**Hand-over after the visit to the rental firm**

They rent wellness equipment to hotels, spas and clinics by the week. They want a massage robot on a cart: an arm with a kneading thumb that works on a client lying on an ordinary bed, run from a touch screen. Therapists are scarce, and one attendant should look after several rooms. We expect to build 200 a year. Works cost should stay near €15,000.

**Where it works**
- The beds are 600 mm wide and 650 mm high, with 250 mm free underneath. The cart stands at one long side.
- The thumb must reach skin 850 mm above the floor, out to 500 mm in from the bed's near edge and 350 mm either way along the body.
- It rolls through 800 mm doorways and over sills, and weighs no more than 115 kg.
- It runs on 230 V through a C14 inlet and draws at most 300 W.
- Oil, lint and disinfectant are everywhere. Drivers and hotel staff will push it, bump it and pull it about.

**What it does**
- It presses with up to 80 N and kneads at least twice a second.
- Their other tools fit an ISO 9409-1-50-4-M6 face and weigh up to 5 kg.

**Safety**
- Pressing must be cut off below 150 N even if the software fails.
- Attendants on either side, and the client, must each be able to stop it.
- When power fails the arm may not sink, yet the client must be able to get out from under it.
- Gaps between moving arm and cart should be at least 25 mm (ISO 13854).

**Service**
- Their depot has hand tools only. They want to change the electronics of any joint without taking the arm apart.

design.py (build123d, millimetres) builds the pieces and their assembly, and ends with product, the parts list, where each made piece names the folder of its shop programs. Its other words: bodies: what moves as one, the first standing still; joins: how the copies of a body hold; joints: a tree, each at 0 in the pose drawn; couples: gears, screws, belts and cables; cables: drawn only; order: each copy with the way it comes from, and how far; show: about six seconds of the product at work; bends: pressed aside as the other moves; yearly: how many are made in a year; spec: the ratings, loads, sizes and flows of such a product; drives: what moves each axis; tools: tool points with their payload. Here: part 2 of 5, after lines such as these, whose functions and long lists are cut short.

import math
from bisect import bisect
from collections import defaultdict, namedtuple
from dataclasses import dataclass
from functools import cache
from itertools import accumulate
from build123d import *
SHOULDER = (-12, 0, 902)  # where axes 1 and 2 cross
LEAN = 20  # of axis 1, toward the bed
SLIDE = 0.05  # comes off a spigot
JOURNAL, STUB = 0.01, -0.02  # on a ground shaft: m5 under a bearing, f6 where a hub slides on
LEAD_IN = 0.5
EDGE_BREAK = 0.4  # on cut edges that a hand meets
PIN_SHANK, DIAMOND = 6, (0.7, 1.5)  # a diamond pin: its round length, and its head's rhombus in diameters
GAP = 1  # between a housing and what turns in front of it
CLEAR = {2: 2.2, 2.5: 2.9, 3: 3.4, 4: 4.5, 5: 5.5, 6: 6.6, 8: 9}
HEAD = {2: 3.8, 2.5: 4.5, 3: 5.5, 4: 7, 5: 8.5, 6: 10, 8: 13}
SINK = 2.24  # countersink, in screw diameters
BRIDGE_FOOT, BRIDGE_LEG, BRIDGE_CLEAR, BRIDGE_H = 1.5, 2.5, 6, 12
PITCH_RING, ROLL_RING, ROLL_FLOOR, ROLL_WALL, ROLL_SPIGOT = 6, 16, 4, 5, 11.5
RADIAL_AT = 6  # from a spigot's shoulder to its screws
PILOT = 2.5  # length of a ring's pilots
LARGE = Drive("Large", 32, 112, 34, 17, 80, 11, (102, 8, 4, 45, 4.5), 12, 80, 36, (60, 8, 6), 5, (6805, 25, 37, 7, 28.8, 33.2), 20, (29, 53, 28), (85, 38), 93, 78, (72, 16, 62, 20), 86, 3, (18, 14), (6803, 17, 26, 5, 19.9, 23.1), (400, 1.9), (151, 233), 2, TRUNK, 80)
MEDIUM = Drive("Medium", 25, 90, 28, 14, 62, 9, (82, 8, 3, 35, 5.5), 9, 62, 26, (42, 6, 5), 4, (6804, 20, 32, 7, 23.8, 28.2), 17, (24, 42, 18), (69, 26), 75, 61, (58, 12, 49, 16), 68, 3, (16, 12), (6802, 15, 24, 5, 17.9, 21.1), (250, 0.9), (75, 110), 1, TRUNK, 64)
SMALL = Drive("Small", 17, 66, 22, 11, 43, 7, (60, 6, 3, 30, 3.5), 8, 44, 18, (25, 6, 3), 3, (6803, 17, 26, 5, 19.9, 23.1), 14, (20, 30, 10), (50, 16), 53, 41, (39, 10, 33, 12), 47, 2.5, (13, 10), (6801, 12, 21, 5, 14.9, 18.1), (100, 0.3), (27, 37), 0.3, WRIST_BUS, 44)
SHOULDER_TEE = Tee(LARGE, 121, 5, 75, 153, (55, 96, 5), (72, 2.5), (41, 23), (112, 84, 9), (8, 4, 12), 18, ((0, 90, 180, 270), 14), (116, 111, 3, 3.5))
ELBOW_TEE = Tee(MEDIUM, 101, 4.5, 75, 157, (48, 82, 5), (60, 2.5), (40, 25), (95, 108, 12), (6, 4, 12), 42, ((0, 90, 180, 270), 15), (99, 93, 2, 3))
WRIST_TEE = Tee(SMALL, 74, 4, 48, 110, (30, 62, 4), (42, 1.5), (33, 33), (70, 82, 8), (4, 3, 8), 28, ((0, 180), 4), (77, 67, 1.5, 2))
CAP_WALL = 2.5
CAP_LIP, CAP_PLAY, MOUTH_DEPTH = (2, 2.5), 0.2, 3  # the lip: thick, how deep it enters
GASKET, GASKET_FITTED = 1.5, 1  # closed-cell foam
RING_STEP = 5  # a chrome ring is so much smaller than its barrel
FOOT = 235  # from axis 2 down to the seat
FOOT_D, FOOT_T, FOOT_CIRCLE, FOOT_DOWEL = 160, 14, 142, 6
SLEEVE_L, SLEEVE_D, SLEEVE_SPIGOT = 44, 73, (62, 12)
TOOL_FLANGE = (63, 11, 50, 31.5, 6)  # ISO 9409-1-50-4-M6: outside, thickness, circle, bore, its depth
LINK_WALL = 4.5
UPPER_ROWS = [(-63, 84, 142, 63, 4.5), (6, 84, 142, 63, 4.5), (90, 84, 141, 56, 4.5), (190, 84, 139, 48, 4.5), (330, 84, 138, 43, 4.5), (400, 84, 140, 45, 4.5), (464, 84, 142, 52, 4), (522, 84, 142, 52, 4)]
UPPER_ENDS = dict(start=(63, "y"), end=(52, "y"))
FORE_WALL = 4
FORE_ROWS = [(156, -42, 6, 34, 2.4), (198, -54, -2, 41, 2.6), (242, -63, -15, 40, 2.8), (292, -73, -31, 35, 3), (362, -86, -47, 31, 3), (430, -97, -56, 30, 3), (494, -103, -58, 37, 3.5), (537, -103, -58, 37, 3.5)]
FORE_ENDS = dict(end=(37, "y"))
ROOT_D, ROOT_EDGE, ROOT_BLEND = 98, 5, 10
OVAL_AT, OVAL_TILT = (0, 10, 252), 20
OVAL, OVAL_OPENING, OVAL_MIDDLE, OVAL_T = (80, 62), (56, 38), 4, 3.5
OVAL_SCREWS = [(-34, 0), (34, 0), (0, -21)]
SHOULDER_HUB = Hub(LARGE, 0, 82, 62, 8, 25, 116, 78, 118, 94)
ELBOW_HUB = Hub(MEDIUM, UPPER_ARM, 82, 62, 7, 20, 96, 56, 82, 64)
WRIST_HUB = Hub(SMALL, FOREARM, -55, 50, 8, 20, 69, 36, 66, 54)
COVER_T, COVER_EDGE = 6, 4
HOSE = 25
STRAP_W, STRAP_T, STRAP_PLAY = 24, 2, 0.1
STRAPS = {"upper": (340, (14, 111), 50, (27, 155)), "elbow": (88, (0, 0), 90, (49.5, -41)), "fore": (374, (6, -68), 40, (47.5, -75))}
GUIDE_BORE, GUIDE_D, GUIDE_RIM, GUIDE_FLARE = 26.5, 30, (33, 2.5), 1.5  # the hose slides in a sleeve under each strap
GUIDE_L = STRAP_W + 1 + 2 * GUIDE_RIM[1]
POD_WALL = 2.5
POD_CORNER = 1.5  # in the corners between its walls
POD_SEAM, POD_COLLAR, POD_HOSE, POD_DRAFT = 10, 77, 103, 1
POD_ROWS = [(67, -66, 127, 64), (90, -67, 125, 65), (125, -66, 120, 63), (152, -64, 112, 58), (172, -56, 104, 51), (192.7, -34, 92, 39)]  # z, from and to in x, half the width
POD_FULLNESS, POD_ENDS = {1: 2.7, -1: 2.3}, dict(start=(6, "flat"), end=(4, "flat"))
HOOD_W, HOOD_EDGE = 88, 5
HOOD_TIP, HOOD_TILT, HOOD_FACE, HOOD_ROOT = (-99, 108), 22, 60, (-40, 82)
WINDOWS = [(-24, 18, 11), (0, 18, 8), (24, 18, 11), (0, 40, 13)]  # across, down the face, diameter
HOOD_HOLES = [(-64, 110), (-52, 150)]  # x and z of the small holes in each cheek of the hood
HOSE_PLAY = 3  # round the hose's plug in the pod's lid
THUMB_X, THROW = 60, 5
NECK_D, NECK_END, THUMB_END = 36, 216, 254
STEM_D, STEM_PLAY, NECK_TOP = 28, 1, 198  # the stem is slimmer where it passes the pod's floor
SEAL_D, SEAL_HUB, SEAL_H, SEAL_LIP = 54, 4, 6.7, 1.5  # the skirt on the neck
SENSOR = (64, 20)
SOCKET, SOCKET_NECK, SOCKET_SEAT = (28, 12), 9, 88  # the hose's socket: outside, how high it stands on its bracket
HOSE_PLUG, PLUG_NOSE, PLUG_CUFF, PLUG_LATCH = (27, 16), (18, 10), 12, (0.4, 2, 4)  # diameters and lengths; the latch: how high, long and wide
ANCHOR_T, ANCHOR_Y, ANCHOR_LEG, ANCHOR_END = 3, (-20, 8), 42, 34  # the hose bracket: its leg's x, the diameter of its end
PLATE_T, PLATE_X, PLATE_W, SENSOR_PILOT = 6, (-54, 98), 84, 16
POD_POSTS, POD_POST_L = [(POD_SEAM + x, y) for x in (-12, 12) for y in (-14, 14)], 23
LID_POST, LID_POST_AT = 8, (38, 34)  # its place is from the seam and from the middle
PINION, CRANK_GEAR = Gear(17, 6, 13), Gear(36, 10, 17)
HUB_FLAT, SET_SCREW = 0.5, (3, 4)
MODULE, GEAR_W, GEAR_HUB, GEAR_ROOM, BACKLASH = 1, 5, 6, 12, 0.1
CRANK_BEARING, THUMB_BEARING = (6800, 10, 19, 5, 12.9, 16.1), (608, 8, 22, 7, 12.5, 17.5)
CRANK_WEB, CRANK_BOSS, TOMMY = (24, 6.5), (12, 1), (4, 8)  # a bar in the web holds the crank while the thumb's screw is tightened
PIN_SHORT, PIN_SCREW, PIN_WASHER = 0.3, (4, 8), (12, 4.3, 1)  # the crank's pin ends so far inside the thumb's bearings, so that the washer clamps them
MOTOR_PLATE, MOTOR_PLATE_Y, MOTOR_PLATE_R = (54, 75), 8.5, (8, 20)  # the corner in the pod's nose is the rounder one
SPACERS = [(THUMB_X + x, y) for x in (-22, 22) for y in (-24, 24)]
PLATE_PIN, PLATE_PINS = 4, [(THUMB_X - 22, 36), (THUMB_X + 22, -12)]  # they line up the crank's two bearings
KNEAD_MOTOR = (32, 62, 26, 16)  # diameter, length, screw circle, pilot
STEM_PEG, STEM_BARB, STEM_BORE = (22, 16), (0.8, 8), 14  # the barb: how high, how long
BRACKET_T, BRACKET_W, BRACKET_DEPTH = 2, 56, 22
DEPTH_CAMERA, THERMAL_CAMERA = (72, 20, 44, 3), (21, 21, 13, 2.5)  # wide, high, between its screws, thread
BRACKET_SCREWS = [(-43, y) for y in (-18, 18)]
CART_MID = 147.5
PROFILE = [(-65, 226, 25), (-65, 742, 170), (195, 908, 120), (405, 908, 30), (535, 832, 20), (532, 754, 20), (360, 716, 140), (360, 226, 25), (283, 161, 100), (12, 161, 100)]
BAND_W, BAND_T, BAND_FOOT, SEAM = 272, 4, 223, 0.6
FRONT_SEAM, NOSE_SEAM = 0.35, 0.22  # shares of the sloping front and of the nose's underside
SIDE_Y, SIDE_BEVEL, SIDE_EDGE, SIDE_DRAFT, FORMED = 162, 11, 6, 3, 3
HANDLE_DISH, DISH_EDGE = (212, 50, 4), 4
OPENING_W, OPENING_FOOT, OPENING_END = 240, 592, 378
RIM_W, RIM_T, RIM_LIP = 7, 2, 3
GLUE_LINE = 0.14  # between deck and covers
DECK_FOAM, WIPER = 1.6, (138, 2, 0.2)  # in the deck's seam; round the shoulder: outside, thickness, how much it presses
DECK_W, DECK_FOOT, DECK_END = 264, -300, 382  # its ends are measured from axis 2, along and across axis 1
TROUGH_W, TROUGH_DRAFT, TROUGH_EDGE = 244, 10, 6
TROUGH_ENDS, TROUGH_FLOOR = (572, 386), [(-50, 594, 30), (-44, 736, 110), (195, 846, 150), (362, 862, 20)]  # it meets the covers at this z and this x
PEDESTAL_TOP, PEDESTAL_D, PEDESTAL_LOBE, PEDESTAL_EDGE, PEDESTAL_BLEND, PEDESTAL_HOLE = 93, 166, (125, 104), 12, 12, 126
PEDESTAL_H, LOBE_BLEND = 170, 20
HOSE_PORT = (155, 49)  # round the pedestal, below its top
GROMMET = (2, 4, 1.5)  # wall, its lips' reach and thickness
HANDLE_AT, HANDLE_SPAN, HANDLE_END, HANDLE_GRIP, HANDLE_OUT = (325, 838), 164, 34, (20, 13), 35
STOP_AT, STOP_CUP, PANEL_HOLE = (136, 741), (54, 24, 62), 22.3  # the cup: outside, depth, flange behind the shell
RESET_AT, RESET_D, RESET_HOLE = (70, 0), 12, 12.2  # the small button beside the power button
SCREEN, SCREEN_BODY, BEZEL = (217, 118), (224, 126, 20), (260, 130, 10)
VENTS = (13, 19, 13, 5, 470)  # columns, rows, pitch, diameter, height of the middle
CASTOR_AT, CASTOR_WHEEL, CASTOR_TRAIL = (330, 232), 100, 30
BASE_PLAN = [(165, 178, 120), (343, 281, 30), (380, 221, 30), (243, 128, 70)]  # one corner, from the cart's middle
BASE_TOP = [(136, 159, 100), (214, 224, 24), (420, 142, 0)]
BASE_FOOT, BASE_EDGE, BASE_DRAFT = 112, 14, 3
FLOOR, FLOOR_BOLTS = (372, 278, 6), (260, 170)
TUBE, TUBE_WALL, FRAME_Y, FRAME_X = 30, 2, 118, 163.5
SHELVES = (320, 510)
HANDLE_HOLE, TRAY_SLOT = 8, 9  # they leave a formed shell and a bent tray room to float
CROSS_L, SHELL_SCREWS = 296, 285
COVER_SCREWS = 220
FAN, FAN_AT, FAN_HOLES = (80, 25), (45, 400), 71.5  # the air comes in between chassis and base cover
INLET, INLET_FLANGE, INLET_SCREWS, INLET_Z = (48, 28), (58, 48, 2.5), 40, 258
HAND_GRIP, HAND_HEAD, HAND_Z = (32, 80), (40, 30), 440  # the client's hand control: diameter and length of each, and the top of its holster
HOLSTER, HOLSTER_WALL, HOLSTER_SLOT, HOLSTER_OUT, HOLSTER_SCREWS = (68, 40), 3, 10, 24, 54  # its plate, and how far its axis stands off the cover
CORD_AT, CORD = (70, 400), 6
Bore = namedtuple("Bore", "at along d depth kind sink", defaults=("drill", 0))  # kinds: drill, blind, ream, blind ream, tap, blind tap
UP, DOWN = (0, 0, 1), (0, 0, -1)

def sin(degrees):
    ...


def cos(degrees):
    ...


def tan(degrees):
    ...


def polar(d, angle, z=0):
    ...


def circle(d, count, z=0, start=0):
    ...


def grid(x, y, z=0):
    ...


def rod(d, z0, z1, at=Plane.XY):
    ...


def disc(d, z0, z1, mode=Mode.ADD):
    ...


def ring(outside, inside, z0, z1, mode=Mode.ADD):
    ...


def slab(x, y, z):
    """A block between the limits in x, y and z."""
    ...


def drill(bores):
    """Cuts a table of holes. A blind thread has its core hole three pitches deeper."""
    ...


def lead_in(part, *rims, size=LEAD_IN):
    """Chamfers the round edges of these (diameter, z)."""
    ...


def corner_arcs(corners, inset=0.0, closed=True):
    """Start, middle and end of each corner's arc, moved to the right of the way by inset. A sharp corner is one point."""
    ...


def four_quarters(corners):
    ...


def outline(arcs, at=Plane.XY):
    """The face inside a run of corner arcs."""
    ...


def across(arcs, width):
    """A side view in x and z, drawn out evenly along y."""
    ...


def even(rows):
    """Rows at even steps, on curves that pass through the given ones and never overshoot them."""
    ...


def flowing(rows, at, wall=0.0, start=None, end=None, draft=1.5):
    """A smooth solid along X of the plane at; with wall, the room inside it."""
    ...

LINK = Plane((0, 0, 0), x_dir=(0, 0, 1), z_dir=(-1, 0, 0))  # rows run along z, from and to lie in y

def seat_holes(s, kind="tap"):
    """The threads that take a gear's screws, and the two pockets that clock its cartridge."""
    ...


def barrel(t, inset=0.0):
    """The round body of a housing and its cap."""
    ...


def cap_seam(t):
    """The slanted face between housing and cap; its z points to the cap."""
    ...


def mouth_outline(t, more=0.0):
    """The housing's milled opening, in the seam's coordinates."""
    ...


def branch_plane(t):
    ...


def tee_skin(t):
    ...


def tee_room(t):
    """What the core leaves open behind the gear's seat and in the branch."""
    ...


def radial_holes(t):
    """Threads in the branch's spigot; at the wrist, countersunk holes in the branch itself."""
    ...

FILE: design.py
@cache
def make_housing(t):
    s, (d, length, _) = t.drive, t.branch
    with BuildPart() as part:
        add(tee_skin(t))
        split(bisect_by=cap_seam(t), keep=Keep.BOTTOM)
        if t is WRIST_TEE:  # socket for the wrist sleeve
            add(rod(SLEEVE_SPIGOT[0], length - SLEEVE_SPIGOT[1] - 0.5, length, branch_plane(t)), mode=Mode.SUBTRACT)
            add(Solid.make_cone(SLEEVE_SPIGOT[0] / 2, SLEEVE_SPIGOT[0] / 2 + LEAD_IN, LEAD_IN, branch_plane(t).offset(length - LEAD_IN)), mode=Mode.SUBTRACT)
        else:  # spigot for the roll ring
            spigot = d - 2 * ROLL_WALL - SLIDE
            add(rod(spigot, length, length + ROLL_SPIGOT - LEAD_IN, branch_plane(t)))
            add(Solid.make_cone(spigot / 2, spigot / 2 - LEAD_IN, LEAD_IN, branch_plane(t).offset(length + ROLL_SPIGOT - LEAD_IN)))
        add(tee_room(t), mode=Mode.SUBTRACT)
        extrude(cap_seam(t) * mouth_outline(t), -MOUTH_DEPTH, mode=Mode.SUBTRACT)
        disc(s.gear_d, 0, s.seat, Mode.SUBTRACT)
        disc(s.case_d + 1, s.seat, s.seat - s.seat_l - 0.5, Mode.SUBTRACT)
        lead_in(part, (s.gear_d, 0))
        drill(seat_holes(s) + radial_holes(t))
    return part.part


def cap_posts(t):
    """Where each of a cap's screws meets its spacer."""
    s = t.drive
    return [polar(s.post_circle, a, s.board_top - t.spacer - BRIDGE_FOOT * bool(a % 180)) for a in t.scallops[0]]


@cache
def make_cap(t):
    """Its lip enters the housing and takes the knocks; the spacers only draw it onto its gasket."""
    s, (recess, depth), floor = t.drive, t.recess, t.scallops[1] - t.length
    mouth, rim, throat = HEAD[s.screw] + 2.5, cap_seam(t).offset(GASKET_FITTED), mouth_outline(t, -CAP_PLAY - CAP_LIP[0])
    with BuildPart() as part:
        add(barrel(t))
        add(Solid.make_cone(recess / 2, recess / 2 - depth, depth, Plane.XY.offset(-t.length)), mode=Mode.SUBTRACT)
        with BuildPart(mode=Mode.PRIVATE) as room:
            add(barrel(t, CAP_WALL))
            disc(recess + CAP_WALL, -t.length, CAP_WALL + depth - t.length, Mode.SUBTRACT)
            extrude(rim * (mouth_outline(t, 2 * t.wall) - throat), CAP_LIP[0], mode=Mode.SUBTRACT)
            for angle, (_, _, z) in zip(t.scallops[0], cap_posts(t)):
                with BuildSketch(Plane.XY.offset(z), mode=Mode.PRIVATE) as post:
                    SlotCenterPoint(polar(s.post_circle + 20, angle)[:2], polar(s.post_circle, angle)[:2], mouth + 4)
                extrude(post.sketch, amount=-t.length - z, mode=Mode.SUBTRACT)
        add(room.part, mode=Mode.SUBTRACT)
        for angle in t.scallops[0]:
            with BuildSketch(Plane.XY.offset(floor)):
                SlotCenterPoint(polar(s.post_circle + 20, angle)[:2], polar(s.post_circle, angle)[:2], mouth)
            extrude(amount=-t.scallops[1], mode=Mode.SUBTRACT)
        drill([Bore(at, DOWN, CLEAR[s.screw], 10) for at in cap_posts(t)])
        split(bisect_by=rim, keep=Keep.TOP)
        extrude(rim * (mouth_outline(t, -CAP_PLAY) - throat), -GASKET_FITTED - CAP_LIP[1])
    return part.part


@cache
def make_cap_gasket(t):
    """As cut, in the seam's coordinates"""
    with BuildPart() as part:
        extrude(mouth_outline(t, t.mouth[3]) - mouth_outline(t), GASKET)
    return part.part


def hub_plane(h):
    """On a link: the face that lies on the chrome ring, with z into the link."""
    return Plane((0, h.side, h.along), x_dir=(0, 0, 1), z_dir=(0, math.copysign(1, h.side), 0))


def on_plane(at, bores):
    return [b._replace(at=tuple(at.from_local_coords(b.at)), along=tuple(at.from_local_coords(b.along) - at.origin)) for b in bores]


def output_holes(s, z, depth):
    """Clearance for the output screws, and the dowel's hole between two of them."""
    d, count, thread = s.output_bolts
    return [Bore(at, UP, CLEAR[thread], depth) for at in circle(d, count, z, 180 / count)] + [Bore(polar(d, 0, z), UP, s.dowel, depth, "ream")]


def cover_holes(h):
    return [Bore(at, DOWN, 3, 7, "blind tap") for at in circle(h.screws, 2, h.width, 90)]


def hub_bosses(h):
    at = hub_plane(h)
    return [rod(h.boss, 0, 16, at), rod(h.cover + 1, h.width - 14, h.width, at)]


def hub_pads(h):
    """Metal inside a link: under the screw heads, and round the cover's threads."""
    at = hub_plane(h)
    return [rod(h.opening, 0, h.floor, at), rod(h.screws + 10, h.width - 7.5, h.width, at)]


def cut_hub(h):
    at, rim = hub_plane(h), (h.cover + 1) / 2
    chamfer([e for e in edges().filter_by(GeomType.CIRCLE) if abs(e.radius - rim) < 0.01 and (e.arc_center - at.offset(h.width).origin).length < 0.01], EDGE_BREAK)
    add([rod(h.opening, h.floor, h.width, at), rod(h.drive.pilot_d, 0, h.floor, at)], mode=Mode.SUBTRACT)
    add(Solid.make_cone(h.drive.pilot_d / 2 + LEAD_IN, h.drive.pilot_d / 2, LEAD_IN, at), mode=Mode.SUBTRACT)
    drill(on_plane(at, output_holes(h.drive, 0, h.floor) + cover_holes(h)))


@cache
def upper_arm_skin():
    return flowing(UPPER_ROWS, LINK, **UPPER_ENDS).fuse(*hub_bosses(SHOULDER_HUB), *hub_bosses(ELBOW_HUB))


@cache
def upper_arm_room():
    return flowing(UPPER_ROWS, LINK, LINK_WALL, **UPPER_ENDS).cut(*hub_pads(SHOULDER_HUB), *hub_pads(ELBOW_HUB))


@cache
def make_upper_arm():
    with BuildPart() as part:
        add(upper_arm_skin())
        add(upper_arm_room(), mode=Mode.SUBTRACT)
        cut_hub(SHOULDER_HUB)
        cut_hub(ELBOW_HUB)
    return part.part


ROOT = ELBOW_TEE.branch[1] + ROLL_RING + GAP  # the gear's face in the forearm
ROOT_PLANE = Plane((0, 0, ROOT), x_dir=(0, 1, 0), z_dir=DOWN)
OVAL_PLANE = Plane(OVAL_AT, x_dir=(1, 0, 0), z_dir=(0, sin(OVAL_TILT), cos(OVAL_TILT)))
OVAL_HOLES = on_plane(OVAL_PLANE, [Bore(at, DOWN, 3, 7, "tap") for at in OVAL_SCREWS])


def root_drum(inset, start, lid):
    with BuildPart() as part:
        disc(ROOT_D - 2 * inset, start, ROOT + 2 * ROOT_D)
        split(bisect_by=OVAL_PLANE.offset(-lid), keep=Keep.BOTTOM)
        fillet(part.edges().filter_by(GeomType.ELLIPSE), max(ROOT_EDGE - inset, 2))
    return part.part


@cache
def forearm_skin():
    with BuildPart() as part:
        add(root_drum(0, ROOT, 0))
        add(flowing(FORE_ROWS, LINK, **FORE_ENDS))
        seam = [edge.center() for edge in part.edges(Select.NEW)]
        split(bisect_by=Plane.YZ)
        fillet([edge for edge in part.edges() if any((edge.center() - p).length < 0.01 for p in seam)], ROOT_BLEND)
        mirror(about=Plane.YZ)
        add(hub_bosses(WRIST_HUB))
    return part.part


@cache
def forearm_room():
    behind = ROOT - MEDIUM.seat + MEDIUM.seat_l
    beam = flowing(FORE_ROWS, LINK, FORE_WALL, **FORE_ENDS).cut(rod(2 * ROOT_D, ROOT, behind + 4), *hub_pads(WRIST_HUB))
    return root_drum(FORE_WALL + 0.5, behind, FORE_WALL + 1).fuse(beam)


@cache
def make_forearm():
    s = MEDIUM
    with BuildPart() as part:
        add(forearm_skin())
        add(forearm_room(), mode=Mode.SUBTRACT)
        add([rod(s.gear_d, 0, s.seat, ROOT_PLANE), rod(s.case_d + 1, s.seat, s.seat - s.seat_l - 0.5, ROOT_PLANE)], mode=Mode.SUBTRACT)
        lead_in(part, (s.gear_d, ROOT))
        lead_in(part, (ROOT_D, ROOT), size=EDGE_BREAK)
        with BuildSketch(OVAL_PLANE.offset(0.5)):
            with Locations((0, OVAL_MIDDLE)):
                Ellipse(OVAL_OPENING[0] / 2, OVAL_OPENING[1] / 2)
        extrude(amount=-FORE_WALL - 3, mode=Mode.SUBTRACT)
        cut_hub(WRIST_HUB)
        drill(on_plane(ROOT_PLANE, seat_holes(s)) + OVAL_HOLES)
    return part.part


@cache
def make_cover(h):
    """The flat purple cover over a link's output screws."""
    with BuildPart() as part:
        disc(h.cover, 0, COVER_T)
        fillet(part.edges().sort_by(Axis.Z)[-1], COVER_EDGE)
        disc(h.screws - 12, 0, COVER_T - CAP_WALL, Mode.SUBTRACT)
        with Locations(Plane.XY.offset(COVER_T)), PolarLocations(h.screws / 2, 2, 90):
            CounterBoreHole(CLEAR[3] / 2, 3.5, 3.5)
        with PolarLocations(h.screws / 2, 2):
            Hole(1.6)
    return part.part


@cache
def make_oval_cover():
    with BuildPart() as part:
        with BuildSketch(), Locations((0, OVAL_MIDDLE)):
            Ellipse(OVAL[0] / 2, OVAL[1] / 2)
        extrude(amount=OVAL_T)
        fillet(part.edges().sort_by(Axis.Z)[-1], 1.5)
        with Locations(Plane.XY.offset(OVAL_T)), Locations(OVAL_SCREWS):
            CounterBoreHole(CLEAR[3] / 2, 3.1, 1.5)
    return part.part


@cache
def make_strap(link):
    """A hook-and-loop strap drawn round a link and the hose's guide."""
    z, middle, girth, hose = STRAPS[link]

    def round_both(more):
        skin = {"upper": lambda: flowing(UPPER_ROWS, LINK, -more, **UPPER_ENDS), "fore": lambda: flowing(FORE_ROWS, LINK, -more, **FORE_ENDS), "elbow": lambda: rod(ELBOW_TEE.branch[0] + 2 * more, 0, 2 * z)}[link]()
        way = Vector(*hose) - Vector(*middle)
        at, spread = Plane((*middle, z - STRAP_W), x_dir=way.normalized(), z_dir=UP), math.degrees(math.acos((girth - GUIDE_D) / 2 / way.length))
        large = tuple(Vector(polar(girth + 2 * more, a)) for a in (spread, 180, -spread))
        small = tuple(Vector(way.length, 0) + polar(GUIDE_D + 2 * more, a) for a in (-spread, 0, spread))
        return skin.fuse(Solid.extrude(outline([large, small], at), (0, 0, 2 * STRAP_W)))

    with BuildPart() as part:
        add(round_both(STRAP_PLAY + STRAP_T) & slab((-150, 150), (-200, 200), (z - STRAP_W / 2, z + STRAP_W / 2)))
        add(round_both(STRAP_PLAY), mode=Mode.SUBTRACT)
    return part.part


@cache
def make_hose_guide():
    """The hose slides and turns in it, so that each joint draws its length from the loop at the pedestal"""
    (rim, wide), end = GUIDE_RIM, GUIDE_L / 2
    with BuildPart() as part:
        ring(rim, GUIDE_BORE, -end, end)
        lead_in(part, (GUIDE_BORE, -end), (GUIDE_BORE, end), size=GUIDE_FLARE)
        ring(rim, GUIDE_D, wide - end, end - wide, Mode.SUBTRACT)
    return part.part


@cache
def make_pitch_ring(t):
    """The chrome ring between a gear's output and the link that it swings."""
    s, top = t.drive, GAP + PITCH_RING
    with BuildPart() as part:
        disc(t.barrel - RING_STEP, GAP, top)
        disc(s.pilot_d - SLIDE, GAP - PILOT, top + PILOT)
        disc(s.bush_d, GAP - PILOT, top + PILOT, Mode.SUBTRACT)
        lead_in(part, *[(d, z) for d in (s.pilot_d - SLIDE, s.bush_d) for z in (GAP - PILOT, top + PILOT)])
        drill(output_holes(s, GAP, PITCH_RING))
    return part.part


def roll_ring_holes(s, t):
    (count, thread, _), d = t.radial, t.branch[0]
    z = GAP + ROLL_RING - RADIAL_AT
    return output_holes(s, GAP, ROLL_FLOOR) + [Bore(polar(d, a, z), polar(2, a + 180), CLEAR[thread], ROLL_WALL + 0.5, "drill", SINK * thread) for a in ((k + 0.5) * 360 / count for k in range(count))]


@cache
def make_roll_ring(s, t):
    """The chrome cup on a gear's output that takes the spigot of a housing's branch."""
    d, top = t.branch[0], GAP + ROLL_RING
    with BuildPart() as part:
        disc(d, GAP, top)
        disc(s.pilot_d - SLIDE, GAP - PILOT, GAP)
        disc(d - 2 * ROLL_WALL, GAP + ROLL_FLOOR, top, Mode.SUBTRACT)
        disc(s.bush_d, GAP - PILOT, top, Mode.SUBTRACT)
        lead_in(part, (d - 2 * ROLL_WALL, top), (s.pilot_d - SLIDE, GAP - PILOT), (s.bush_d, GAP - PILOT), (s.bush_d, GAP + ROLL_FLOOR))
        drill(roll_ring_holes(s, t))
    return part.part


BASE_TOP_AT = SHOULDER_TEE.branch[1] + ROLL_RING + GAP  # below axis 2
BASE_L = FOOT - BASE_TOP_AT
FOOT_BOLTS, FOOT_PINS = circle(FOOT_CIRCLE, 4, start=45), circle(FOOT_CIRCLE, 2)
ARM_BASE_HOLES = seat_holes(LARGE, "blind tap") + [Bore((x, y, -BASE_L), UP, CLEAR[8], FOOT_T) for x, y, _ in FOOT_BOLTS] + [Bore((x, y, -BASE_L), UP, FOOT_DOWEL, FOOT_T, "ream") for x, y, _ in FOOT_PINS]


@cache
def make_arm_base():
    """Holds the first cartridge inside the pedestal"""
    s = LARGE
    with BuildPart() as part:
        disc(SHOULDER_TEE.barrel + 1, 0, -BASE_L)
        disc(FOOT_D, FOOT_T - BASE_L, -BASE_L)
        disc(s.gear_d, 0, s.seat, Mode.SUBTRACT)
        disc(s.case_d + 1, 0, -BASE_L, Mode.SUBTRACT)
        disc(s.gear_d - 2, s.seat - s.seat_l - 8, -BASE_L, Mode.SUBTRACT)
        lead_in(part, (s.gear_d, 0), (FOOT_D, -BASE_L), (FOOT_D, FOOT_T - BASE_L), (s.case_d + 1, s.seat))
        drill(ARM_BASE_HOLES)
    return part.part


SLEEVE_HOLES = seat_holes(SMALL, "blind tap") + [Bore(polar(SLEEVE_SPIGOT[0], a, -SLEEVE_L - RADIAL_AT), polar(2, a + 180), WRIST_TEE.radial[1], 4.4, "tap") for a in range(45, 360, 90)]


@cache
def make_wrist_sleeve():
    """Holds the last cartridge at the end of the wrist's branch."""
    s, end = SMALL, -SLEEVE_L - SLEEVE_SPIGOT[1]
    with BuildPart() as part:
        disc(SLEEVE_D, 0, -SLEEVE_L)
        disc(SLEEVE_SPIGOT[0] - SLIDE, -SLEEVE_L, end)
        disc(s.gear_d, 0, s.seat, Mode.SUBTRACT)
        disc(s.case_d + 1, 0, end, Mode.SUBTRACT)
        lead_in(part, (s.gear_d, 0), (SLEEVE_SPIGOT[0] - SLIDE, end), (SLEEVE_D, -SLEEVE_L))
        drill(SLEEVE_HOLES)
    return part.part


FLANGE_HOLES = output_holes(SMALL, GAP, TOOL_FLANGE[1] - TOOL_FLANGE[4]) + [Bore(at, DOWN, 6, TOOL_FLANGE[1], "tap") for at in circle(TOOL_FLANGE[2], 4, GAP + TOOL_FLANGE[1], 45)] + [Bore(polar(TOOL_FLANGE[2], 0, GAP + TOOL_FLANGE[1]), DOWN, 6, PIN_SHANK, "blind ream")]


@cache
def make_tool_flange():
    """ISO 9409-1-50-4-M6"""
    s, (d, thick, _, bore, depth) = SMALL, TOOL_FLANGE
    with BuildPart() as part:
        disc(d, GAP, GAP + thick)
        disc(s.pilot_d - SLIDE, GAP - PILOT, GAP)
        disc(bore, GAP + thick - depth, GAP + thick, Mode.SUBTRACT)
        disc(s.bush_d, GAP - PILOT, GAP + thick, Mode.SUBTRACT)
        lead_in(part, (d, GAP + thick), (bore, GAP + thick), (s.pilot_d - SLIDE, GAP - PILOT))
        drill(FLANGE_HOLES)
    return part.part


# ================================================================ Pod
SLEEVE_END = WRIST_TEE.branch[1] + SLEEVE_L  # the face of the last gear
FLANGE_FACE = SLEEVE_END + GAP + TOOL_FLANGE[1]
SENSOR_TOP = FLANGE_FACE + ANCHOR_T
PLATE_TOP = SENSOR_TOP + SENSOR[1]
PLATE_UNDER = PLATE_TOP + PLATE_T
MOTOR_PLATE_UNDER = PLATE_TOP - GEAR_ROOM
MOTOR_FACE = MOTOR_PLATE_UNDER - PLATE_T
WEB_TOP = PLATE_UNDER + 1
WEB_END = WEB_TOP + CRANK_WEB[1]
STEM_TOP = WEB_END + CRANK_BOSS[1]
STEM_SEAT = STEM_TOP + 2 * THUMB_BEARING[3]
KNEAD_AT = (THUMB_X, MODULE * (PINION.teeth + CRANK_GEAR.teeth) / 2)
HOOD = Plane((HOOD_TIP[0], 0, HOOD_TIP[1]), x_dir=(0, 1, 0), z_dir=(cos(HOOD_TILT), 0, -sin(HOOD_TILT)))  # y runs down the face, z inward


def hood(inset):
    foot, back = HOOD.from_local_coords((0, HOOD_FACE)), POD_SEAM + 20
    corners = [(back, HOOD_ROOT[1] - 2, 0), (*HOOD_ROOT, 20), (*HOOD_TIP, 0), (foot.X, foot.Z, 0), (back, foot.Z + 10, 0)]
    with BuildPart() as part:
        add(across(corner_arcs(corners, inset), HOOD_W - 2 * inset))
        draft(part.faces().filter_by(Axis.Y), Plane((HOOD_TIP[0], 0, 0), z_dir=(-1, 0, 0)), POD_DRAFT)
        fillet(part.edges().filter_by(lambda e: e.center().X < back - 9 and not (abs(e.center().Y) < 1 and e.center().X > foot.X + 9)), HOOD_EDGE - inset)
    return part.part


@cache
def pod_form(side, inset):
    """A half's outside, or with inset the room inside it. Side 1: the nose, round the thumb; side -1: the camera hood."""
    rows = [(z, -half, half, abs(ends[side > 0] - POD_SEAM), POD_FULLNESS[side]) for z, *ends, half in POD_ROWS]
    (top, *lid), *middle, (bottom, *floor) = rows
    far, ends = 150, POD_ENDS
    if inset:  # the room's wall runs straight into lid and floor, and is filleted there
        rows, ends = even([rows[0], (top + ends["start"][0], *lid), *middle, (bottom - ends["end"][0], *floor), rows[-1]]), {}
    wedge = [(0, top + inset), (far, top + inset + far * tan(POD_DRAFT)), (far, bottom - inset - far * tan(POD_DRAFT)), (0, bottom - inset)]
    with BuildPart() as part:
        add(flowing(rows, Plane((POD_SEAM, 0, 0), UP, (1, 0, 0)), inset, draft=POD_DRAFT, **ends))
        if side < 0:
            add(hood(inset))
            fillet(part.edges(Select.NEW), POD_CORNER + inset)
        add(across([(Vector(POD_SEAM + side * x, z),) for x, z in wedge], far), mode=Mode.INTERSECT)
        if inset:
            for end in (0, -1):
                fillet(part.faces().sort_by(Axis.Z)[end].edges().filter_by(GeomType.BSPLINE), POD_CORNER)
    return part.part


POD_OPENINGS = [Bore((0, 0, POD_ROWS[0][0] - 1), UP, POD_COLLAR, 8), Bore((POD_HOSE, 0, POD_ROWS[0][0] - 1), UP, HOSE_PLUG[0] + 2 * HOSE_PLAY, 9), Bore((THUMB_X, 0, POD_ROWS[-1][0] + 1), DOWN, STEM_D + 2 * (THROW + STEM_PLAY), 10)]
POD_HOLES = {side: [Bore((x, y, POD_ROWS[-1][0]), DOWN, CLEAR[3], 4) for x, y in POD_POSTS if (x - POD_SEAM) * side > 0] for side in (-1, 1)}
LID_SPOTS = {side: (POD_SEAM + side * LID_POST_AT[0], -side * LID_POST_AT[1]) for side in (-1, 1)}
LID_UNDER = round(POD_ROWS[0][0] + POD_WALL + (LID_POST_AT[0] + LID_POST / 2) * tan(POD_DRAFT), 1)
for side, spot in LID_SPOTS.items():
    POD_HOLES[side].append(Bore((*spot, POD_ROWS[0][0]), UP, CLEAR[3], 4))
POD_HOLES[-1] += on_plane(HOOD, [Bore((x, y, 0), UP, d, POD_WALL + 1) for x, y, d in WINDOWS]) + [Bore((x, y * (HOOD_W / 2 + 1), z), (0, -y, 0), 3, 5) for x, z in HOOD_HOLES for y in (-1, 1)]


@cache
def make_pod_half(side):
    with BuildPart() as part:
        add(pod_form(side, 0))
        add(pod_form(side, POD_WALL), mode=Mode.SUBTRACT)
        drill(POD_OPENINGS + POD_HOLES[side])
    return part.part


BARB_AT = NECK_END + STEM_PEG[1] - STEM_BARB[1]


@cache
def make_thumb_stem():
    """It turns freely on the crank's pin, so that the thumb rolls the skin and doesn't rub it."""
    with BuildPart() as part:
        disc(STEM_D, STEM_TOP, NECK_TOP)
        disc(NECK_D, NECK_TOP, NECK_END)
        disc(STEM_PEG[0], NECK_END, BARB_AT)
        add(Solid.make_cone(STEM_PEG[0] / 2 + STEM_BARB[0], STEM_PEG[0] / 2 - LEAD_IN, STEM_BARB[1], Plane.XY.offset(BARB_AT)))  # holds the tip when it is oily
        disc(THUMB_BEARING[2], STEM_TOP, STEM_SEAT, Mode.SUBTRACT)
        disc(round(THUMB_BEARING[5]), STEM_SEAT, STEM_SEAT + 1, Mode.SUBTRACT)
        disc(STEM_BORE, STEM_SEAT, NECK_END + STEM_PEG[1], Mode.SUBTRACT)
        lead_in(part, (NECK_D, NECK_END), (STEM_D, STEM_TOP), (THUMB_BEARING[2], STEM_TOP))
    return part.part


@cache
def make_neck_seal():
    """It circles with the stem but doesn't spin. Its lip wipes the pod's floor and keeps hair and oil from the crank"""
    bore, hub, rim = STEM_D / 2 - 0.3, NECK_D / 2, SEAL_D / 2
    with BuildPart() as part:
        with BuildSketch(Plane.XZ):
            Polygon((bore, 0), (bore, -SEAL_HUB), (hub - 1, -SEAL_HUB), (hub, -SEAL_LIP - 0.5), (rim - 1, -SEAL_H), (rim, -SEAL_H), (rim, SEAL_LIP - SEAL_H), (hub, 0), align=None)
        revolve(axis=Axis.Z)
    return part.part


@cache
def make_thumb_tip():
    """Silicone, soft as the ball of a thumb."""
    length, grip = THUMB_END - NECK_END, STEM_PEG[0] - 0.6
    with BuildPart() as part:
        with BuildSketch(Plane.XZ) as profile:
            with BuildLine():
                Polyline((0, length), (0, STEM_PEG[1] + 8), (STEM_PEG[0] / 2 - 4, STEM_PEG[1] + 8), (grip / 2, STEM_PEG[1]), (grip / 2, 0), (NECK_D / 2 + 1, 0), (NECK_D / 2 - 2, length), close=True)
            make_face()
            fillet(profile.vertices().group_by(Axis.Y)[-1].sort_by(Axis.X)[-1], NECK_D / 2 - 4)
        revolve(axis=Axis.Z)
    return part.part


# ---- inside the pod
SENSOR_THREADS = [Bore(at, DOWN, 5, 9, "tap") for at in circle(TOOL_FLANGE[2], 4, PLATE_TOP)]


@cache
def make_force_sensor():
    with BuildPart() as part:
        disc(SENSOR[0], SENSOR_TOP, PLATE_TOP)
        disc(TOOL_FLANGE[3] - SLIDE, FLANGE_FACE - PILOT, SENSOR_TOP)
        disc(SENSOR_PILOT - SLIDE, PLATE_TOP, PLATE_TOP + PILOT)
        disc(12, FLANGE_FACE - PILOT, PLATE_TOP - 8, Mode.SUBTRACT)
        with Locations(Plane.XY.offset(PLATE_TOP)), PolarLocations(TOOL_FLANGE[2] / 2, 4, 45):
            CounterBoreHole(CLEAR[6] / 2, 5.3, 8)
        drill(SENSOR_THREADS + [Bore(polar(TOOL_FLANGE[2], 0, SENSOR_TOP), UP, 6, 8)])
    return part.part


ANCHOR = [(-TOOL_FLANGE[0] / 2, SENSOR_TOP, 0), (ANCHOR_LEG, SENSOR_TOP, 2 * ANCHOR_T), (ANCHOR_LEG, SOCKET_SEAT + ANCHOR_T, ANCHOR_T), (POD_HOSE + ANCHOR_END / 2, SOCKET_SEAT + ANCHOR_T, 0)]


def anchor_plan(reach):
    """The hose bracket's two eyes and the strip between them; reach: from one eye to the other."""
    with BuildSketch(mode=Mode.PRIVATE) as plan:
        Circle(TOOL_FLANGE[0] / 2)
        Polygon((0, ANCHOR_Y[0]), (reach - ANCHOR_END, ANCHOR_Y[0]), (reach, 1 - ANCHOR_END / 2), (reach, ANCHOR_Y[1]), (0, ANCHOR_Y[1]), align=None)
        with Locations((reach, 0)):
            Circle(ANCHOR_END / 2)
            Circle(PANEL_HOLE / 2, mode=Mode.SUBTRACT)
        Circle(TOOL_FLANGE[3] / 2 + 0.25, mode=Mode.SUBTRACT)
        with Locations(circle(TOOL_FLANGE[2], 4, start=45) + circle(TOOL_FLANGE[2], 1)):
            Circle(CLEAR[6] / 2, mode=Mode.SUBTRACT)
    return plan.sketch.face()


@cache
def make_hose_bracket():
    """Clamped between flange and sensor, so that the hose's pull goes into the arm and isn't measured."""
    with BuildPart() as part:
        add(strip(ANCHOR, 0, ANCHOR_T, 2 * TOOL_FLANGE[0]))
        extrude(anchor_plan(POD_HOSE), PLATE_TOP, dir=UP, mode=Mode.INTERSECT)
    return part.part


PLUG_TIP = PLUG_NOSE[1] - SOCKET[1]
PLUG_END = -SOCKET[1] - HOSE_PLUG[1]


@cache
def make_hose_socket():
    """All the pod's leads end in it. It stays under the lid, so that the nose slides on over it; z = 0 lies on the bracket."""
    (outside, high), (barb, long, _), bore = SOCKET, PLUG_LATCH, PLUG_NOSE[0] + 0.1
    with BuildPart() as part:
        disc(outside, 0, -high)
        disc(22, 0, SOCKET_NECK)
        disc(bore, PLUG_TIP, -high, Mode.SUBTRACT)
        disc(bore + 2 * barb, PLUG_TIP, PLUG_TIP - long - 0.1, Mode.SUBTRACT)
        lead_in(part, (bore, -high))
    return part.part


@cache
def make_hose_plug():
    """On the hose's end. It latches from outside, through the lid of the closed pod; a pull on its sleeve frees it."""
    (barb, long, wide), r = PLUG_LATCH, PLUG_NOSE[0] / 2
    with BuildPart() as part:
        disc(HOSE_PLUG[0], -SOCKET[1], PLUG_END)
        disc(2 * r, -SOCKET[1], PLUG_TIP)
        add(Solid.make_cone(r + barb, r - barb, long, Plane.XY.offset(PLUG_TIP - long)) & slab((-HOSE, HOSE), (-wide / 2, wide / 2), (0, PLUG_END)))
        disc(HOSE + 0.2, PLUG_END, PLUG_END + PLUG_CUFF, Mode.SUBTRACT)
    return part.part


def plate_holes(spots, z, d, kind="drill", depth=PLATE_T):
    return [Bore((x, y, z), DOWN, d, depth, kind) for x, y, *_ in spots]


KNEAD_SCREWS = [(KNEAD_AT[0] + x, KNEAD_AT[1] + y) for x, y, _ in circle(KNEAD_MOTOR[2], 3, start=90)]

TOOL_PLATE_HOLES = plate_holes([b.at for b in SENSOR_THREADS], PLATE_UNDER, CLEAR[5]) + plate_holes([(0, 0)], PLATE_UNDER, SENSOR_PILOT, "ream") + plate_holes(PLATE_PINS, PLATE_UNDER, PLATE_PIN, "ream") + plate_holes(SPACERS + POD_POSTS + BRACKET_SCREWS, PLATE_UNDER, 3, "tap") + plate_holes(LID_SPOTS.values(), PLATE_UNDER, CLEAR[4])
MOTOR_PLATE_HOLES = [Bore((x, y, MOTOR_FACE), UP, CLEAR[3], PLATE_T) for x, y in SPACERS + KNEAD_SCREWS] + [Bore((*KNEAD_AT, MOTOR_FACE), UP, KNEAD_MOTOR[3], PLATE_T, "ream")] + [Bore((x, y, MOTOR_FACE), UP, PLATE_PIN, PLATE_T, "ream") for x, y in PLATE_PINS]
TOOL_PLATE_SEAT, MOTOR_PLATE_SEAT = Plane((THUMB_X, 0, PLATE_UNDER)), Plane((THUMB_X, 0, MOTOR_FACE), (1, 0, 0), DOWN)
SEAT_LIP = CRANK_BEARING[5] + 0.4


def crank_seat(at):
    """A bearing's seat, under the face at."""
    _, _, outside, width, *_ = CRANK_BEARING
    add([rod(outside, 0, -width, at), rod(SEAT_LIP, 0, -PLATE_T, at), Solid.make_cone(outside / 2, outside / 2 + LEAD_IN, LEAD_IN, at.offset(-LEAD_IN))], mode=Mode.SUBTRACT)


def tool_plate_outline():
    with BuildSketch(mode=Mode.PRIVATE) as plan, Locations((sum(PLATE_X) / 2, 0)):
        SlotOverall(PLATE_X[1] - PLATE_X[0], PLATE_W)
    return plan.sketch.face()


def motor_plate_outline():
    with BuildSketch(mode=Mode.PRIVATE) as plan:
        with Locations((THUMB_X, MOTOR_PLATE_Y)):
            Rectangle(*MOTOR_PLATE)
        *others, in_nose = plan.vertices().sort_by(Axis((0, 0, 0), (1, 1, 0)))
        fillet(others, MOTOR_PLATE_R[0])
        fillet(plan.vertices().sort_by_distance(in_nose)[0], MOTOR_PLATE_R[1])
    return plan.sketch.face()


@cache
def make_tool_plate():
    with BuildPart() as part:
        extrude(Pos(0, 0, PLATE_TOP) * tool_plate_outline(), PLATE_T)
        crank_seat(TOOL_PLATE_SEAT)
        drill(TOOL_PLATE_HOLES)
    return part.part


@cache
def make_motor_plate():
    with BuildPart() as part:
        extrude(Pos(0, 0, MOTOR_FACE) * motor_plate_outline(), PLATE_T)
        crank_seat(MOTOR_PLATE_SEAT)
        drill(MOTOR_PLATE_HOLES)
    return part.part


LID_POST_HOLES = [Bore((0, 0, PLATE_TOP), DOWN, 4, 8, "blind tap"), Bore((0, 0, LID_UNDER), UP, 3, 7, "blind tap")]


@cache
def make_lid_post():
    """Holds a half of the pod at its top."""
    with BuildPart() as part:
        disc(LID_POST, LID_UNDER, PLATE_TOP)
        drill(LID_POST_HOLES)
    return part.part


GEAR_TOP = MOTOR_PLATE_UNDER + 0.5
GEAR_FACE = GEAR_TOP + GEAR_HUB


def set_screw_hole(g):
    return Bore(polar(g.hub, 0, GEAR_TOP + GEAR_HUB / 2), (-1, 0, 0), SET_SCREW[0], (g.hub - g.bore) / 2 + 0.5, "tap")


def hub_flat(g, z0, z1):
    """For the set screw of a gear."""
    add(slab((g.bore / 2 - HUB_FLAT, g.bore), (-g.bore, g.bore), (z0, z1)), mode=Mode.SUBTRACT)


@cache
def make_gear(g):
    """Involute, 20 degrees, with a tooth on +x."""
    pitch = MODULE * g.teeth / 2
    base, root, tip = pitch * cos(20), pitch - 1.25 * MODULE, pitch + MODULE
    involute = lambda r: math.degrees(math.tan(a := math.acos(base / r)) - a)
    half = lambda r: 90 / g.teeth - math.degrees(BACKLASH / 2 / pitch) + involute(pitch) - involute(max(r, base))
    radii = [base + (tip - base) * k / 3 for k in range(4)]
    with BuildPart() as part:
        with BuildSketch(Plane.XY.offset(GEAR_FACE)):
            with BuildLine():
                for a in (k * 360 / g.teeth for k in range(g.teeth)):
                    for way in (-1, 1):
                        Line(polar(2 * root, a + way * half(root)), polar(2 * base, a + way * half(base)))
                        Spline([polar(2 * r, a + way * half(r)) for r in radii])
                    ThreePointArc(polar(2 * tip, a - half(tip)), polar(2 * tip, a), polar(2 * tip, a + half(tip)))
                    ThreePointArc(polar(2 * root, a + half(root)), polar(2 * root, a + 180 / g.teeth), polar(2 * root, a + 360 / g.teeth - half(root)))
            make_face()
        extrude(amount=GEAR_W)
        disc(g.hub, GEAR_TOP, GEAR_FACE)
        disc(g.bore, GEAR_TOP, GEAR_FACE + GEAR_W, Mode.SUBTRACT)
        drill([set_screw_hole(g)])
    return part.part


PIN_PLANE = Plane((-THROW, 0, STEM_TOP))
PIN_END = STEM_SEAT - PIN_SHORT
CRANK_HOLE = Bore((-THROW, 0, PIN_END), DOWN, *PIN_SCREW, "blind tap")
TOMMY_HOLE = Bore((CRANK_WEB[0] / 2, 0, (WEB_TOP + WEB_END) / 2), (-1, 0, 0), *TOMMY, "blind")
CRANK_JOURNAL = PLATE_UNDER - CRANK_BEARING[3]


@cache
def make_crank():
    """Its pin is of one piece with it, and takes the thumb's bending; the screw in the pin's end only keeps the thumb on."""
    _, d, _, _, rim, _ = CRANK_BEARING
    with BuildPart() as part:
        disc(d + STUB, MOTOR_FACE, CRANK_JOURNAL)
        disc(d + JOURNAL, CRANK_JOURNAL, PLATE_UNDER)
        disc(rim - 0.4, PLATE_UNDER, WEB_TOP)
        disc(CRANK_WEB[0], WEB_TOP, WEB_END)
        lead_in(part, (d + STUB, MOTOR_FACE))
        hub_flat(CRANK_GEAR, GEAR_TOP, GEAR_FACE)
        add(rod(CRANK_BOSS[0], 0, -CRANK_BOSS[1], PIN_PLANE))
        add(rod(THUMB_BEARING[1] + STUB, 0, PIN_END - STEM_TOP, PIN_PLANE))
        chamfer(part.edges().sort_by(Axis.Z)[-1], LEAD_IN)
        drill([CRANK_HOLE, TOMMY_HOLE])
    return part.part


KNEAD_THREADS = [Bore((x - KNEAD_AT[0], y - KNEAD_AT[1], MOTOR_FACE), DOWN, 3, 7, "tap") for x, y in KNEAD_SCREWS]


@cache
def make_knead_motor():
    d, length, _, pilot = KNEAD_MOTOR
    with BuildPart() as part:
        disc(d, MOTOR_FACE, MOTOR_FACE - length)
        disc(pilot - SLIDE, MOTOR_FACE, MOTOR_FACE + 2)
        disc(PINION.bore + 0.1, MOTOR_FACE + 2, MOTOR_FACE - 12, Mode.SUBTRACT)
        drill(KNEAD_THREADS)
    return part.part


@cache
def make_knead_shaft():
    with BuildPart() as part:
        disc(PINION.bore + STUB, MOTOR_FACE - 11.9, GEAR_FACE + GEAR_W)
        hub_flat(PINION, MOTOR_FACE + 3, GEAR_FACE + GEAR_W)
    return part.part


def camera_holes(camera, down, along, d, depth, kind="drill"):
    return [Bore((k * camera[2] / 2, down, BRACKET_DEPTH), along, d, depth, kind) for k in (-1, 1)]


CAMERAS = {"depth": (DEPTH_CAMERA, WINDOWS[0][1]), "thermal": (THERMAL_CAMERA, WINDOWS[-1][1])}
CAMERA_THREADS = {name: camera_holes(c, down, DOWN, c[3], 6, "tap") for name, (c, down) in CAMERAS.items()}


@cache
def make_camera(name):
    """In the hood's coordinates; its lenses stand behind the windows."""
    (wide, high, *_), down = CAMERAS[name]
    with BuildPart() as part:
        add(slab((-wide / 2, wide / 2), (down - high / 2, down + high / 2), (POD_WALL + 0.7, BRACKET_DEPTH)))
        drill(CAMERA_THREADS[name] + [Bore((x, y, POD_WALL), UP, d - 3, 2) for x, y, d in WINDOWS if y == down])
    return part.part


BRACKET_TOP = HOOD.from_local_coords((0, 7, BRACKET_DEPTH))
BRACKET = [(BRACKET_TOP.X, BRACKET_TOP.Z, 0), (BRACKET_TOP.X + (PLATE_TOP - BRACKET_TOP.Z) * tan(HOOD_TILT), PLATE_TOP, 2.5 * BRACKET_T), (-SENSOR[0] / 2 - 3, PLATE_TOP, 0)]
BRACKET_HOLES = plate_holes(BRACKET_SCREWS, PLATE_TOP, CLEAR[3], depth=BRACKET_T) + [b for camera, down in CAMERAS.values() for b in on_plane(HOOD, camera_holes(camera, down, UP, CLEAR[camera[3]], BRACKET_T))]


@cache
def make_camera_bracket():
    with BuildPart() as part:
        add(strip(BRACKET, 0, BRACKET_T, BRACKET_W))
        drill(BRACKET_HOLES)
    return part.part


# ================================================================ Cart: covers
AXIS_1 = Pos(SHOULDER) * Rot(0, -LEAN, 0)
SIDE_FOOT = BAND_W / 2 + SEAM
SIDE_DEPTH = SIDE_Y - SIDE_FOOT


def between(a, b, share, more=0.0):
    """A sharp corner on the straight from one corner to the next."""
    a, b = Vector(*a[:2]), Vector(*b[:2])
    point = a + (b - a) * share + (b - a).normalized() * more
    return (point.X, point.Y, 0)


BANDS = {
    "front": [(PROFILE[0][0], BAND_FOOT, 0), PROFILE[1], between(*PROFILE[1:3], FRONT_SEAM, -SEAM)],
    "top": [between(*PROFILE[1:3], FRONT_SEAM, SEAM), *PROFILE[2:6], between(*PROFILE[5:7], NOSE_SEAM, -SEAM)],
    "rear": [between(*PROFILE[5:7], NOSE_SEAM, SEAM), PROFILE[6], (PROFILE[7][0], BAND_FOOT, 0)],
}


def band_plane(k, share=0.5, corners=PROFILE):
    """On the outside of the straight after corner k: x across the cart, y along the profile, z outward."""
    (a, b), (x, z, _) = corners[k : k + 2], between(*corners[k : k + 2], share)
    return Plane((x, 0, z), x_dir=(0, -1, 0), z_dir=(a[1] - b[1], 0, b[0] - a[0]))


SCREEN_PLANE, NOSE_PLANE = band_plane(3, 0.49), band_plane(4)
FRONT_PLANE = Plane((PROFILE[0][0], 0, 0), x_dir=(0, -1, 0), z_dir=(-1, 0, 0))
REAR_PLANE = Plane((PROFILE[7][0], 0, 0), x_dir=(0, 1, 0), z_dir=(1, 0, 0))
COVER_SPOTS = [(y, z - TUBE / 2) for z in SHELVES for y in (-COVER_SCREWS / 2, COVER_SCREWS / 2)]
FAN_SPOTS = [(side * FAN_AT[0] + k * FAN_HOLES / 2, FAN_AT[1] + k * FAN_HOLES / 2) for side in (-1, 1) for k in (-1, 1)]
HOLSTER_SPOTS = [(x, HAND_Z - HOLSTER[1] / 2) for x, *_ in grid(HOLSTER_SCREWS, 0)]
CORD_HOLE = Bore(CORD_AT, DOWN, 12.4, BAND_T)
INLET_SPOTS = [(0, INLET_Z + k * INLET_SCREWS / 2) for k in (-1, 1)]


def vent_spots():
    """A field of holes, less those beside the fans' screws."""
    columns, rows, pitch, d, middle = VENTS
    field = [((i - (columns - 1) / 2) * pitch, middle + (j - (rows - 1) / 2) * pitch) for i in range(columns) for j in range(rows)]
    return [p for p in field if min(math.dist(p, q) for q in FAN_SPOTS) > 2 * d]


def strip(corners, outside, inside, width):
    """A band along part of the profile, between two depths under its surface."""
    back = [arc[::-1] for arc in corner_arcs(corners, inside, False)][::-1]
    return across(corner_arcs(corners, outside, False) + back, width)


def opening(band, more=0.0):
    """The round-ended opening for the deck, as the front or the top cover has it."""
    reach = 600
    at = Plane((FRONT_PLANE.origin.X - 20, 0, OPENING_FOOT + reach / 2), (0, 0, 1), (1, 0, 0)) if band == "front" else Plane((OPENING_END - reach / 2, 0, SHOULDER[2] + 30), (1, 0, 0), DOWN)
    with BuildSketch(at, mode=Mode.PRIVATE) as slot:
        SlotOverall(reach + 2 * more, OPENING_W + 2 * more)
    return Solid.extrude(slot.sketch.face(), at.z_dir * 140)


@cache
def make_front_cover():
    with BuildPart() as part:
        add(strip(BANDS["front"], 0, BAND_T, BAND_W))
        add(opening("front"), mode=Mode.SUBTRACT)
        drill(on_plane(FRONT_PLANE, [Bore(at, DOWN, CLEAR[4], BAND_T) for at in COVER_SPOTS + HOLSTER_SPOTS] + [CORD_HOLE]))
    return part.part


@cache
def make_top_cover():
    with BuildPart() as part:
        add(strip(BANDS["top"], 0, BAND_T, BAND_W))
        add(opening("top"), mode=Mode.SUBTRACT)
        with BuildSketch(SCREEN_PLANE):
            RectangleRounded(*SCREEN, 3)
        extrude(amount=-BAND_T, mode=Mode.SUBTRACT)
        drill(on_plane(NOSE_PLANE, [Bore((0, 0, 0), DOWN, PANEL_HOLE, BAND_T), Bore(RESET_AT, DOWN, RESET_HOLE, BAND_T)]))
    return part.part


@cache
def make_rear_cover():
    with BuildPart() as part:
        add(strip(BANDS["rear"], 0, BAND_T, BAND_W))
        with BuildSketch(REAR_PLANE):
            with Locations(vent_spots()):
                Circle(VENTS[3] / 2)
            with Locations(COVER_SPOTS + FAN_SPOTS):
                Circle(CLEAR[4] / 2)
            with Locations((0, INLET_Z)):  # for an IEC 60320 C14 inlet
                RectangleRounded(*INLET, 2)
            with Locations(INLET_SPOTS):
                Circle(CLEAR[3] / 2)
        extrude(amount=-BAND_T, mode=Mode.SUBTRACT)
    return part.part


@cache
def make_rim(band):
    """The raised edge of the deck's opening; its lip stands over the cut edge of the cover."""
    with BuildPart() as part:
        add(strip(BANDS[band], -RIM_T, 0, BAND_W) & opening(band, RIM_W))
        add(opening(band, -RIM_LIP), mode=Mode.SUBTRACT)
    return part.part


@cache
def make_bezel():
    """The raised frame round the screen."""
    with BuildPart() as part:
        with BuildSketch():
            RectangleRounded(*BEZEL)
            RectangleRounded(*SCREEN, 3, mode=Mode.SUBTRACT)
        extrude(amount=RIM_T)
    return part.part


def side_form(inset):
    """A side shell's outside, or with inset the tool that it is formed on."""
    slant = inset * (2 - math.sqrt(2))
    length, width, depth = HANDLE_DISH
    with BuildPart() as part:
        extrude(outline(corner_arcs(PROFILE, inset)), SIDE_DEPTH - inset, dir=UP)
        draft(part.faces().filter_by(lambda f: abs(f.normal_at().Z) < 0.01), Plane.XY, SIDE_DRAFT)
        chamfer(part.edges().group_by(Axis.Z)[-1], SIDE_BEVEL - slant)
        fillet([e for e in part.edges() if e.center().Z > 1 and abs((e @ 0).Z - (e @ 1).Z) < 0.01], SIDE_EDGE - inset)
        with BuildSketch(Plane.XY.offset(SIDE_DEPTH - inset)), Locations(HANDLE_AT):
            SlotOverall(length + inset * 0.8, width + inset * 0.8)
        extrude(amount=-depth, taper=45, mode=Mode.SUBTRACT)
        floor, *_, rim = part.edges(Select.LAST).group_by(Axis.Z)
        fillet(rim, DISH_EDGE + FORMED - inset)
        fillet(floor, DISH_EDGE + inset)
    return part.part


HANDLE_SPOTS = [(HANDLE_AT[0] + k * HANDLE_SPAN / 2, HANDLE_AT[1]) for k in (-1, 1)]


def rim_holes(side=1):
    """Four screws hold a side shell's rim to the cross tubes, so that it comes off only with a tool"""
    high = SHELL_SCREWS / 2 - SIDE_FOOT
    out = PROFILE[7][0] - CART_MID - high * tan(SIDE_DRAFT)
    return [Bore((CART_MID + end * out, z - TUBE / 2, side * high), (-end * cos(SIDE_DRAFT), 0, -side * sin(SIDE_DRAFT)), CLEAR[4], FORMED) for end in (-1, 1) for z in SHELVES]


@cache
def make_side_shell(side):
    """side 1 faces -y and side -1 is its mirror image; z is across the cart."""
    with BuildPart() as part:
        add(side_form(0))
        add(side_form(FORMED), mode=Mode.SUBTRACT)
        drill([Bore(at, UP, HANDLE_HOLE, SIDE_DEPTH) for at in HANDLE_SPOTS] + [Bore(STOP_AT, UP, STOP_CUP[0] + 0.4, SIDE_DEPTH)] + rim_holes())
        if side < 0:
            mirror(part.part, Plane.XY, mode=Mode.REPLACE)
    return part.part


def pedestal(inset):
    reach, lobe = PEDESTAL_LOBE
    with BuildPart() as part:
        with BuildSketch(Plane.XY.offset(-PEDESTAL_TOP - inset)) as plan:
            Circle(PEDESTAL_D / 2 - inset)
            SlotCenterPoint((reach / 2, 0), (reach, 0), lobe - 2 * inset)
            fillet(plan.vertices().filter_by_position(Axis.X, 1, PEDESTAL_D / 2), LOBE_BLEND + inset)
        extrude(amount=-PEDESTAL_H)
        draft(part.faces().filter_by(lambda f: abs(f.normal_at().Z) < 0.01), Plane.XY.offset(-PEDESTAL_TOP - inset), SIDE_DRAFT)
        fillet(part.edges().group_by(Axis.Z)[-1], PEDESTAL_EDGE - inset)
    return part.part


@cache
def deck_form(inset):
    """The black deck's outside, or its forming tool, with z along axis 1."""
    low, far, deep, wide = 440, 480, 70, DECK_W / 2 + 20
    front, top = PROFILE[1][0] + BAND_T + GLUE_LINE, PROFILE[2][1] - BAND_T - GLUE_LINE
    floor = [(front, low, 0), (front, TROUGH_ENDS[0], 12), *TROUGH_FLOOR, (TROUGH_ENDS[1], top, TROUGH_EDGE), (far, top, 0), (far, low, 0)]
    arcs = corner_arcs([(PROFILE[1][0], low + 10, 0), *PROFILE[1:3], (far - 10, PROFILE[2][1], 0)], 0, False)
    path = Plane.XZ * Wire([Edge.make_three_point_arc(*a) for a in arcs[1:-1]] + [Edge.make_line(a[-1], b[0]) for a, b in zip(arcs, arcs[1:])])
    bank = [(front, wide, 0), (front + deep, wide, 0), (front + deep, TROUGH_W / 2 - deep * tan(TROUGH_DRAFT), 0), (front, TROUGH_W / 2, TROUGH_EDGE)]
    with BuildPart() as part:
        sweep(outline(corner_arcs(bank, inset), Plane.XY.offset(low + 10)), path)
        mirror(about=Plane.XZ)
        add(across(corner_arcs(floor, inset), 2 * wide + 2))
        add(AXIS_1 * pedestal(inset))
        fillet(part.edges(Select.NEW), PEDESTAL_BLEND + inset)
    return AXIS_1.inverse() * part.part


HOSE_HOLE = Bore(polar(PEDESTAL_D + 14, HOSE_PORT[0], -PEDESTAL_TOP - HOSE_PORT[1]), polar(2, HOSE_PORT[0] + 180), HOSE + 2 * GROMMET[0], 16)


@cache
def make_deck(side):
    """side -1: the front half; side 1: the rear half."""
    with BuildPart() as part:
        add(deck_form(0))
        add(deck_form(FORMED), mode=Mode.SUBTRACT)
        add(slab((side * SEAM, DECK_END if side > 0 else -200), (-DECK_W / 2, DECK_W / 2), (DECK_FOOT, 0)), mode=Mode.INTERSECT)
        disc(PEDESTAL_HOLE, 0, -PEDESTAL_TOP - 2 * FORMED, Mode.SUBTRACT)
        drill([HOSE_HOLE])
    return part.part


@cache
def make_deck_seal(side):
    """Foam tape on the front half's cut edge, from the pedestal out to one side; the rear half squeezes it"""
    edge = make_deck(-1).faces().filter_by(Axis.X).group_by(Axis.X)[-1].sort_by(Axis.Y)[side < 0]
    with BuildPart() as part:
        extrude(edge, DECK_FOAM, dir=(1, 0, 0))
    return part.part


@cache
def make_wiper():
    """Half a rubber ring under the pedestal's top, which shuts the gap round the shoulder"""
    outside, thick, press = WIPER
    with BuildPart() as part:
        ring(outside, SHOULDER_TEE.branch[0] - 2 * press, 0, thick)
        split(bisect_by=Plane.YZ)
    return part.part


@cache
def make_hose_grommet():
    """Grips the hose's ribs where it enters the pedestal"""
    at, (_, reach, lip) = Plane(HOSE_HOLE.at, z_dir=HOSE_HOLE.along), GROMMET
    with BuildPart() as part:
        add(rod(HOSE_HOLE.d + 2 * reach, 0, HOSE_HOLE.depth, at) & pedestal(-lip))
        add([pedestal(FORMED + lip), make_deck(-1), rod(HOSE, 0, HOSE_HOLE.depth, at)], mode=Mode.SUBTRACT)
    return part.part


BASE_CORNERS = four_quarters(BASE_PLAN)
CASTORS = grid(2 * CASTOR_AT[0], 2 * CASTOR_AT[1])


@cache
def base_form(inset):
    """The base cover's outside, or its forming tool; x is from the cart's middle."""
    top = [(-x, z, r) for x, z, r in BASE_TOP[::-1]] + BASE_TOP
    top += [(top[-1][0], 0, 0), (top[0][0], 0, 0)]
    with BuildPart() as part:
        extrude(outline(corner_arcs(BASE_CORNERS, inset), Plane.XY.offset(BASE_FOOT)), 130, dir=UP)
        draft(part.faces().filter_by(lambda f: abs(f.normal_at().Z) < 0.01), Plane.XY.offset(BASE_FOOT), BASE_DRAFT)
        add(across(corner_arcs(top, inset), 700), mode=Mode.INTERSECT)
        upper = part.faces().filter_by(lambda f: f.normal_at().Z > 0.3)
        fillet([e for f in upper for e in f.edges() if sum(e in g.edges() for g in upper) == 1], BASE_EDGE - inset)
    return part.part


BASE_OPENING = (FLOOR[0] + 4, FLOOR[1] + 4, 6)


@cache
def make_base_cover():
    """One of two halves, which come off sideways."""
    with BuildPart() as part:
        add(base_form(0))
        add(base_form(FORMED), mode=Mode.SUBTRACT)
        with BuildSketch():  # for the frame
            RectangleRounded(*BASE_OPENING)
        extrude(amount=BAND_FOOT, mode=Mode.SUBTRACT)
        split(bisect_by=Plane.XZ.offset(SEAM / 2))
    return part.part


HANDLE_PLAN = [(25, HANDLE_GRIP[0] / 2, 180), (HANDLE_SPAN / 2 - 20, HANDLE_END / 2, 180), ((HANDLE_SPAN + HANDLE_END) / 2, HANDLE_END / 2, 16)]
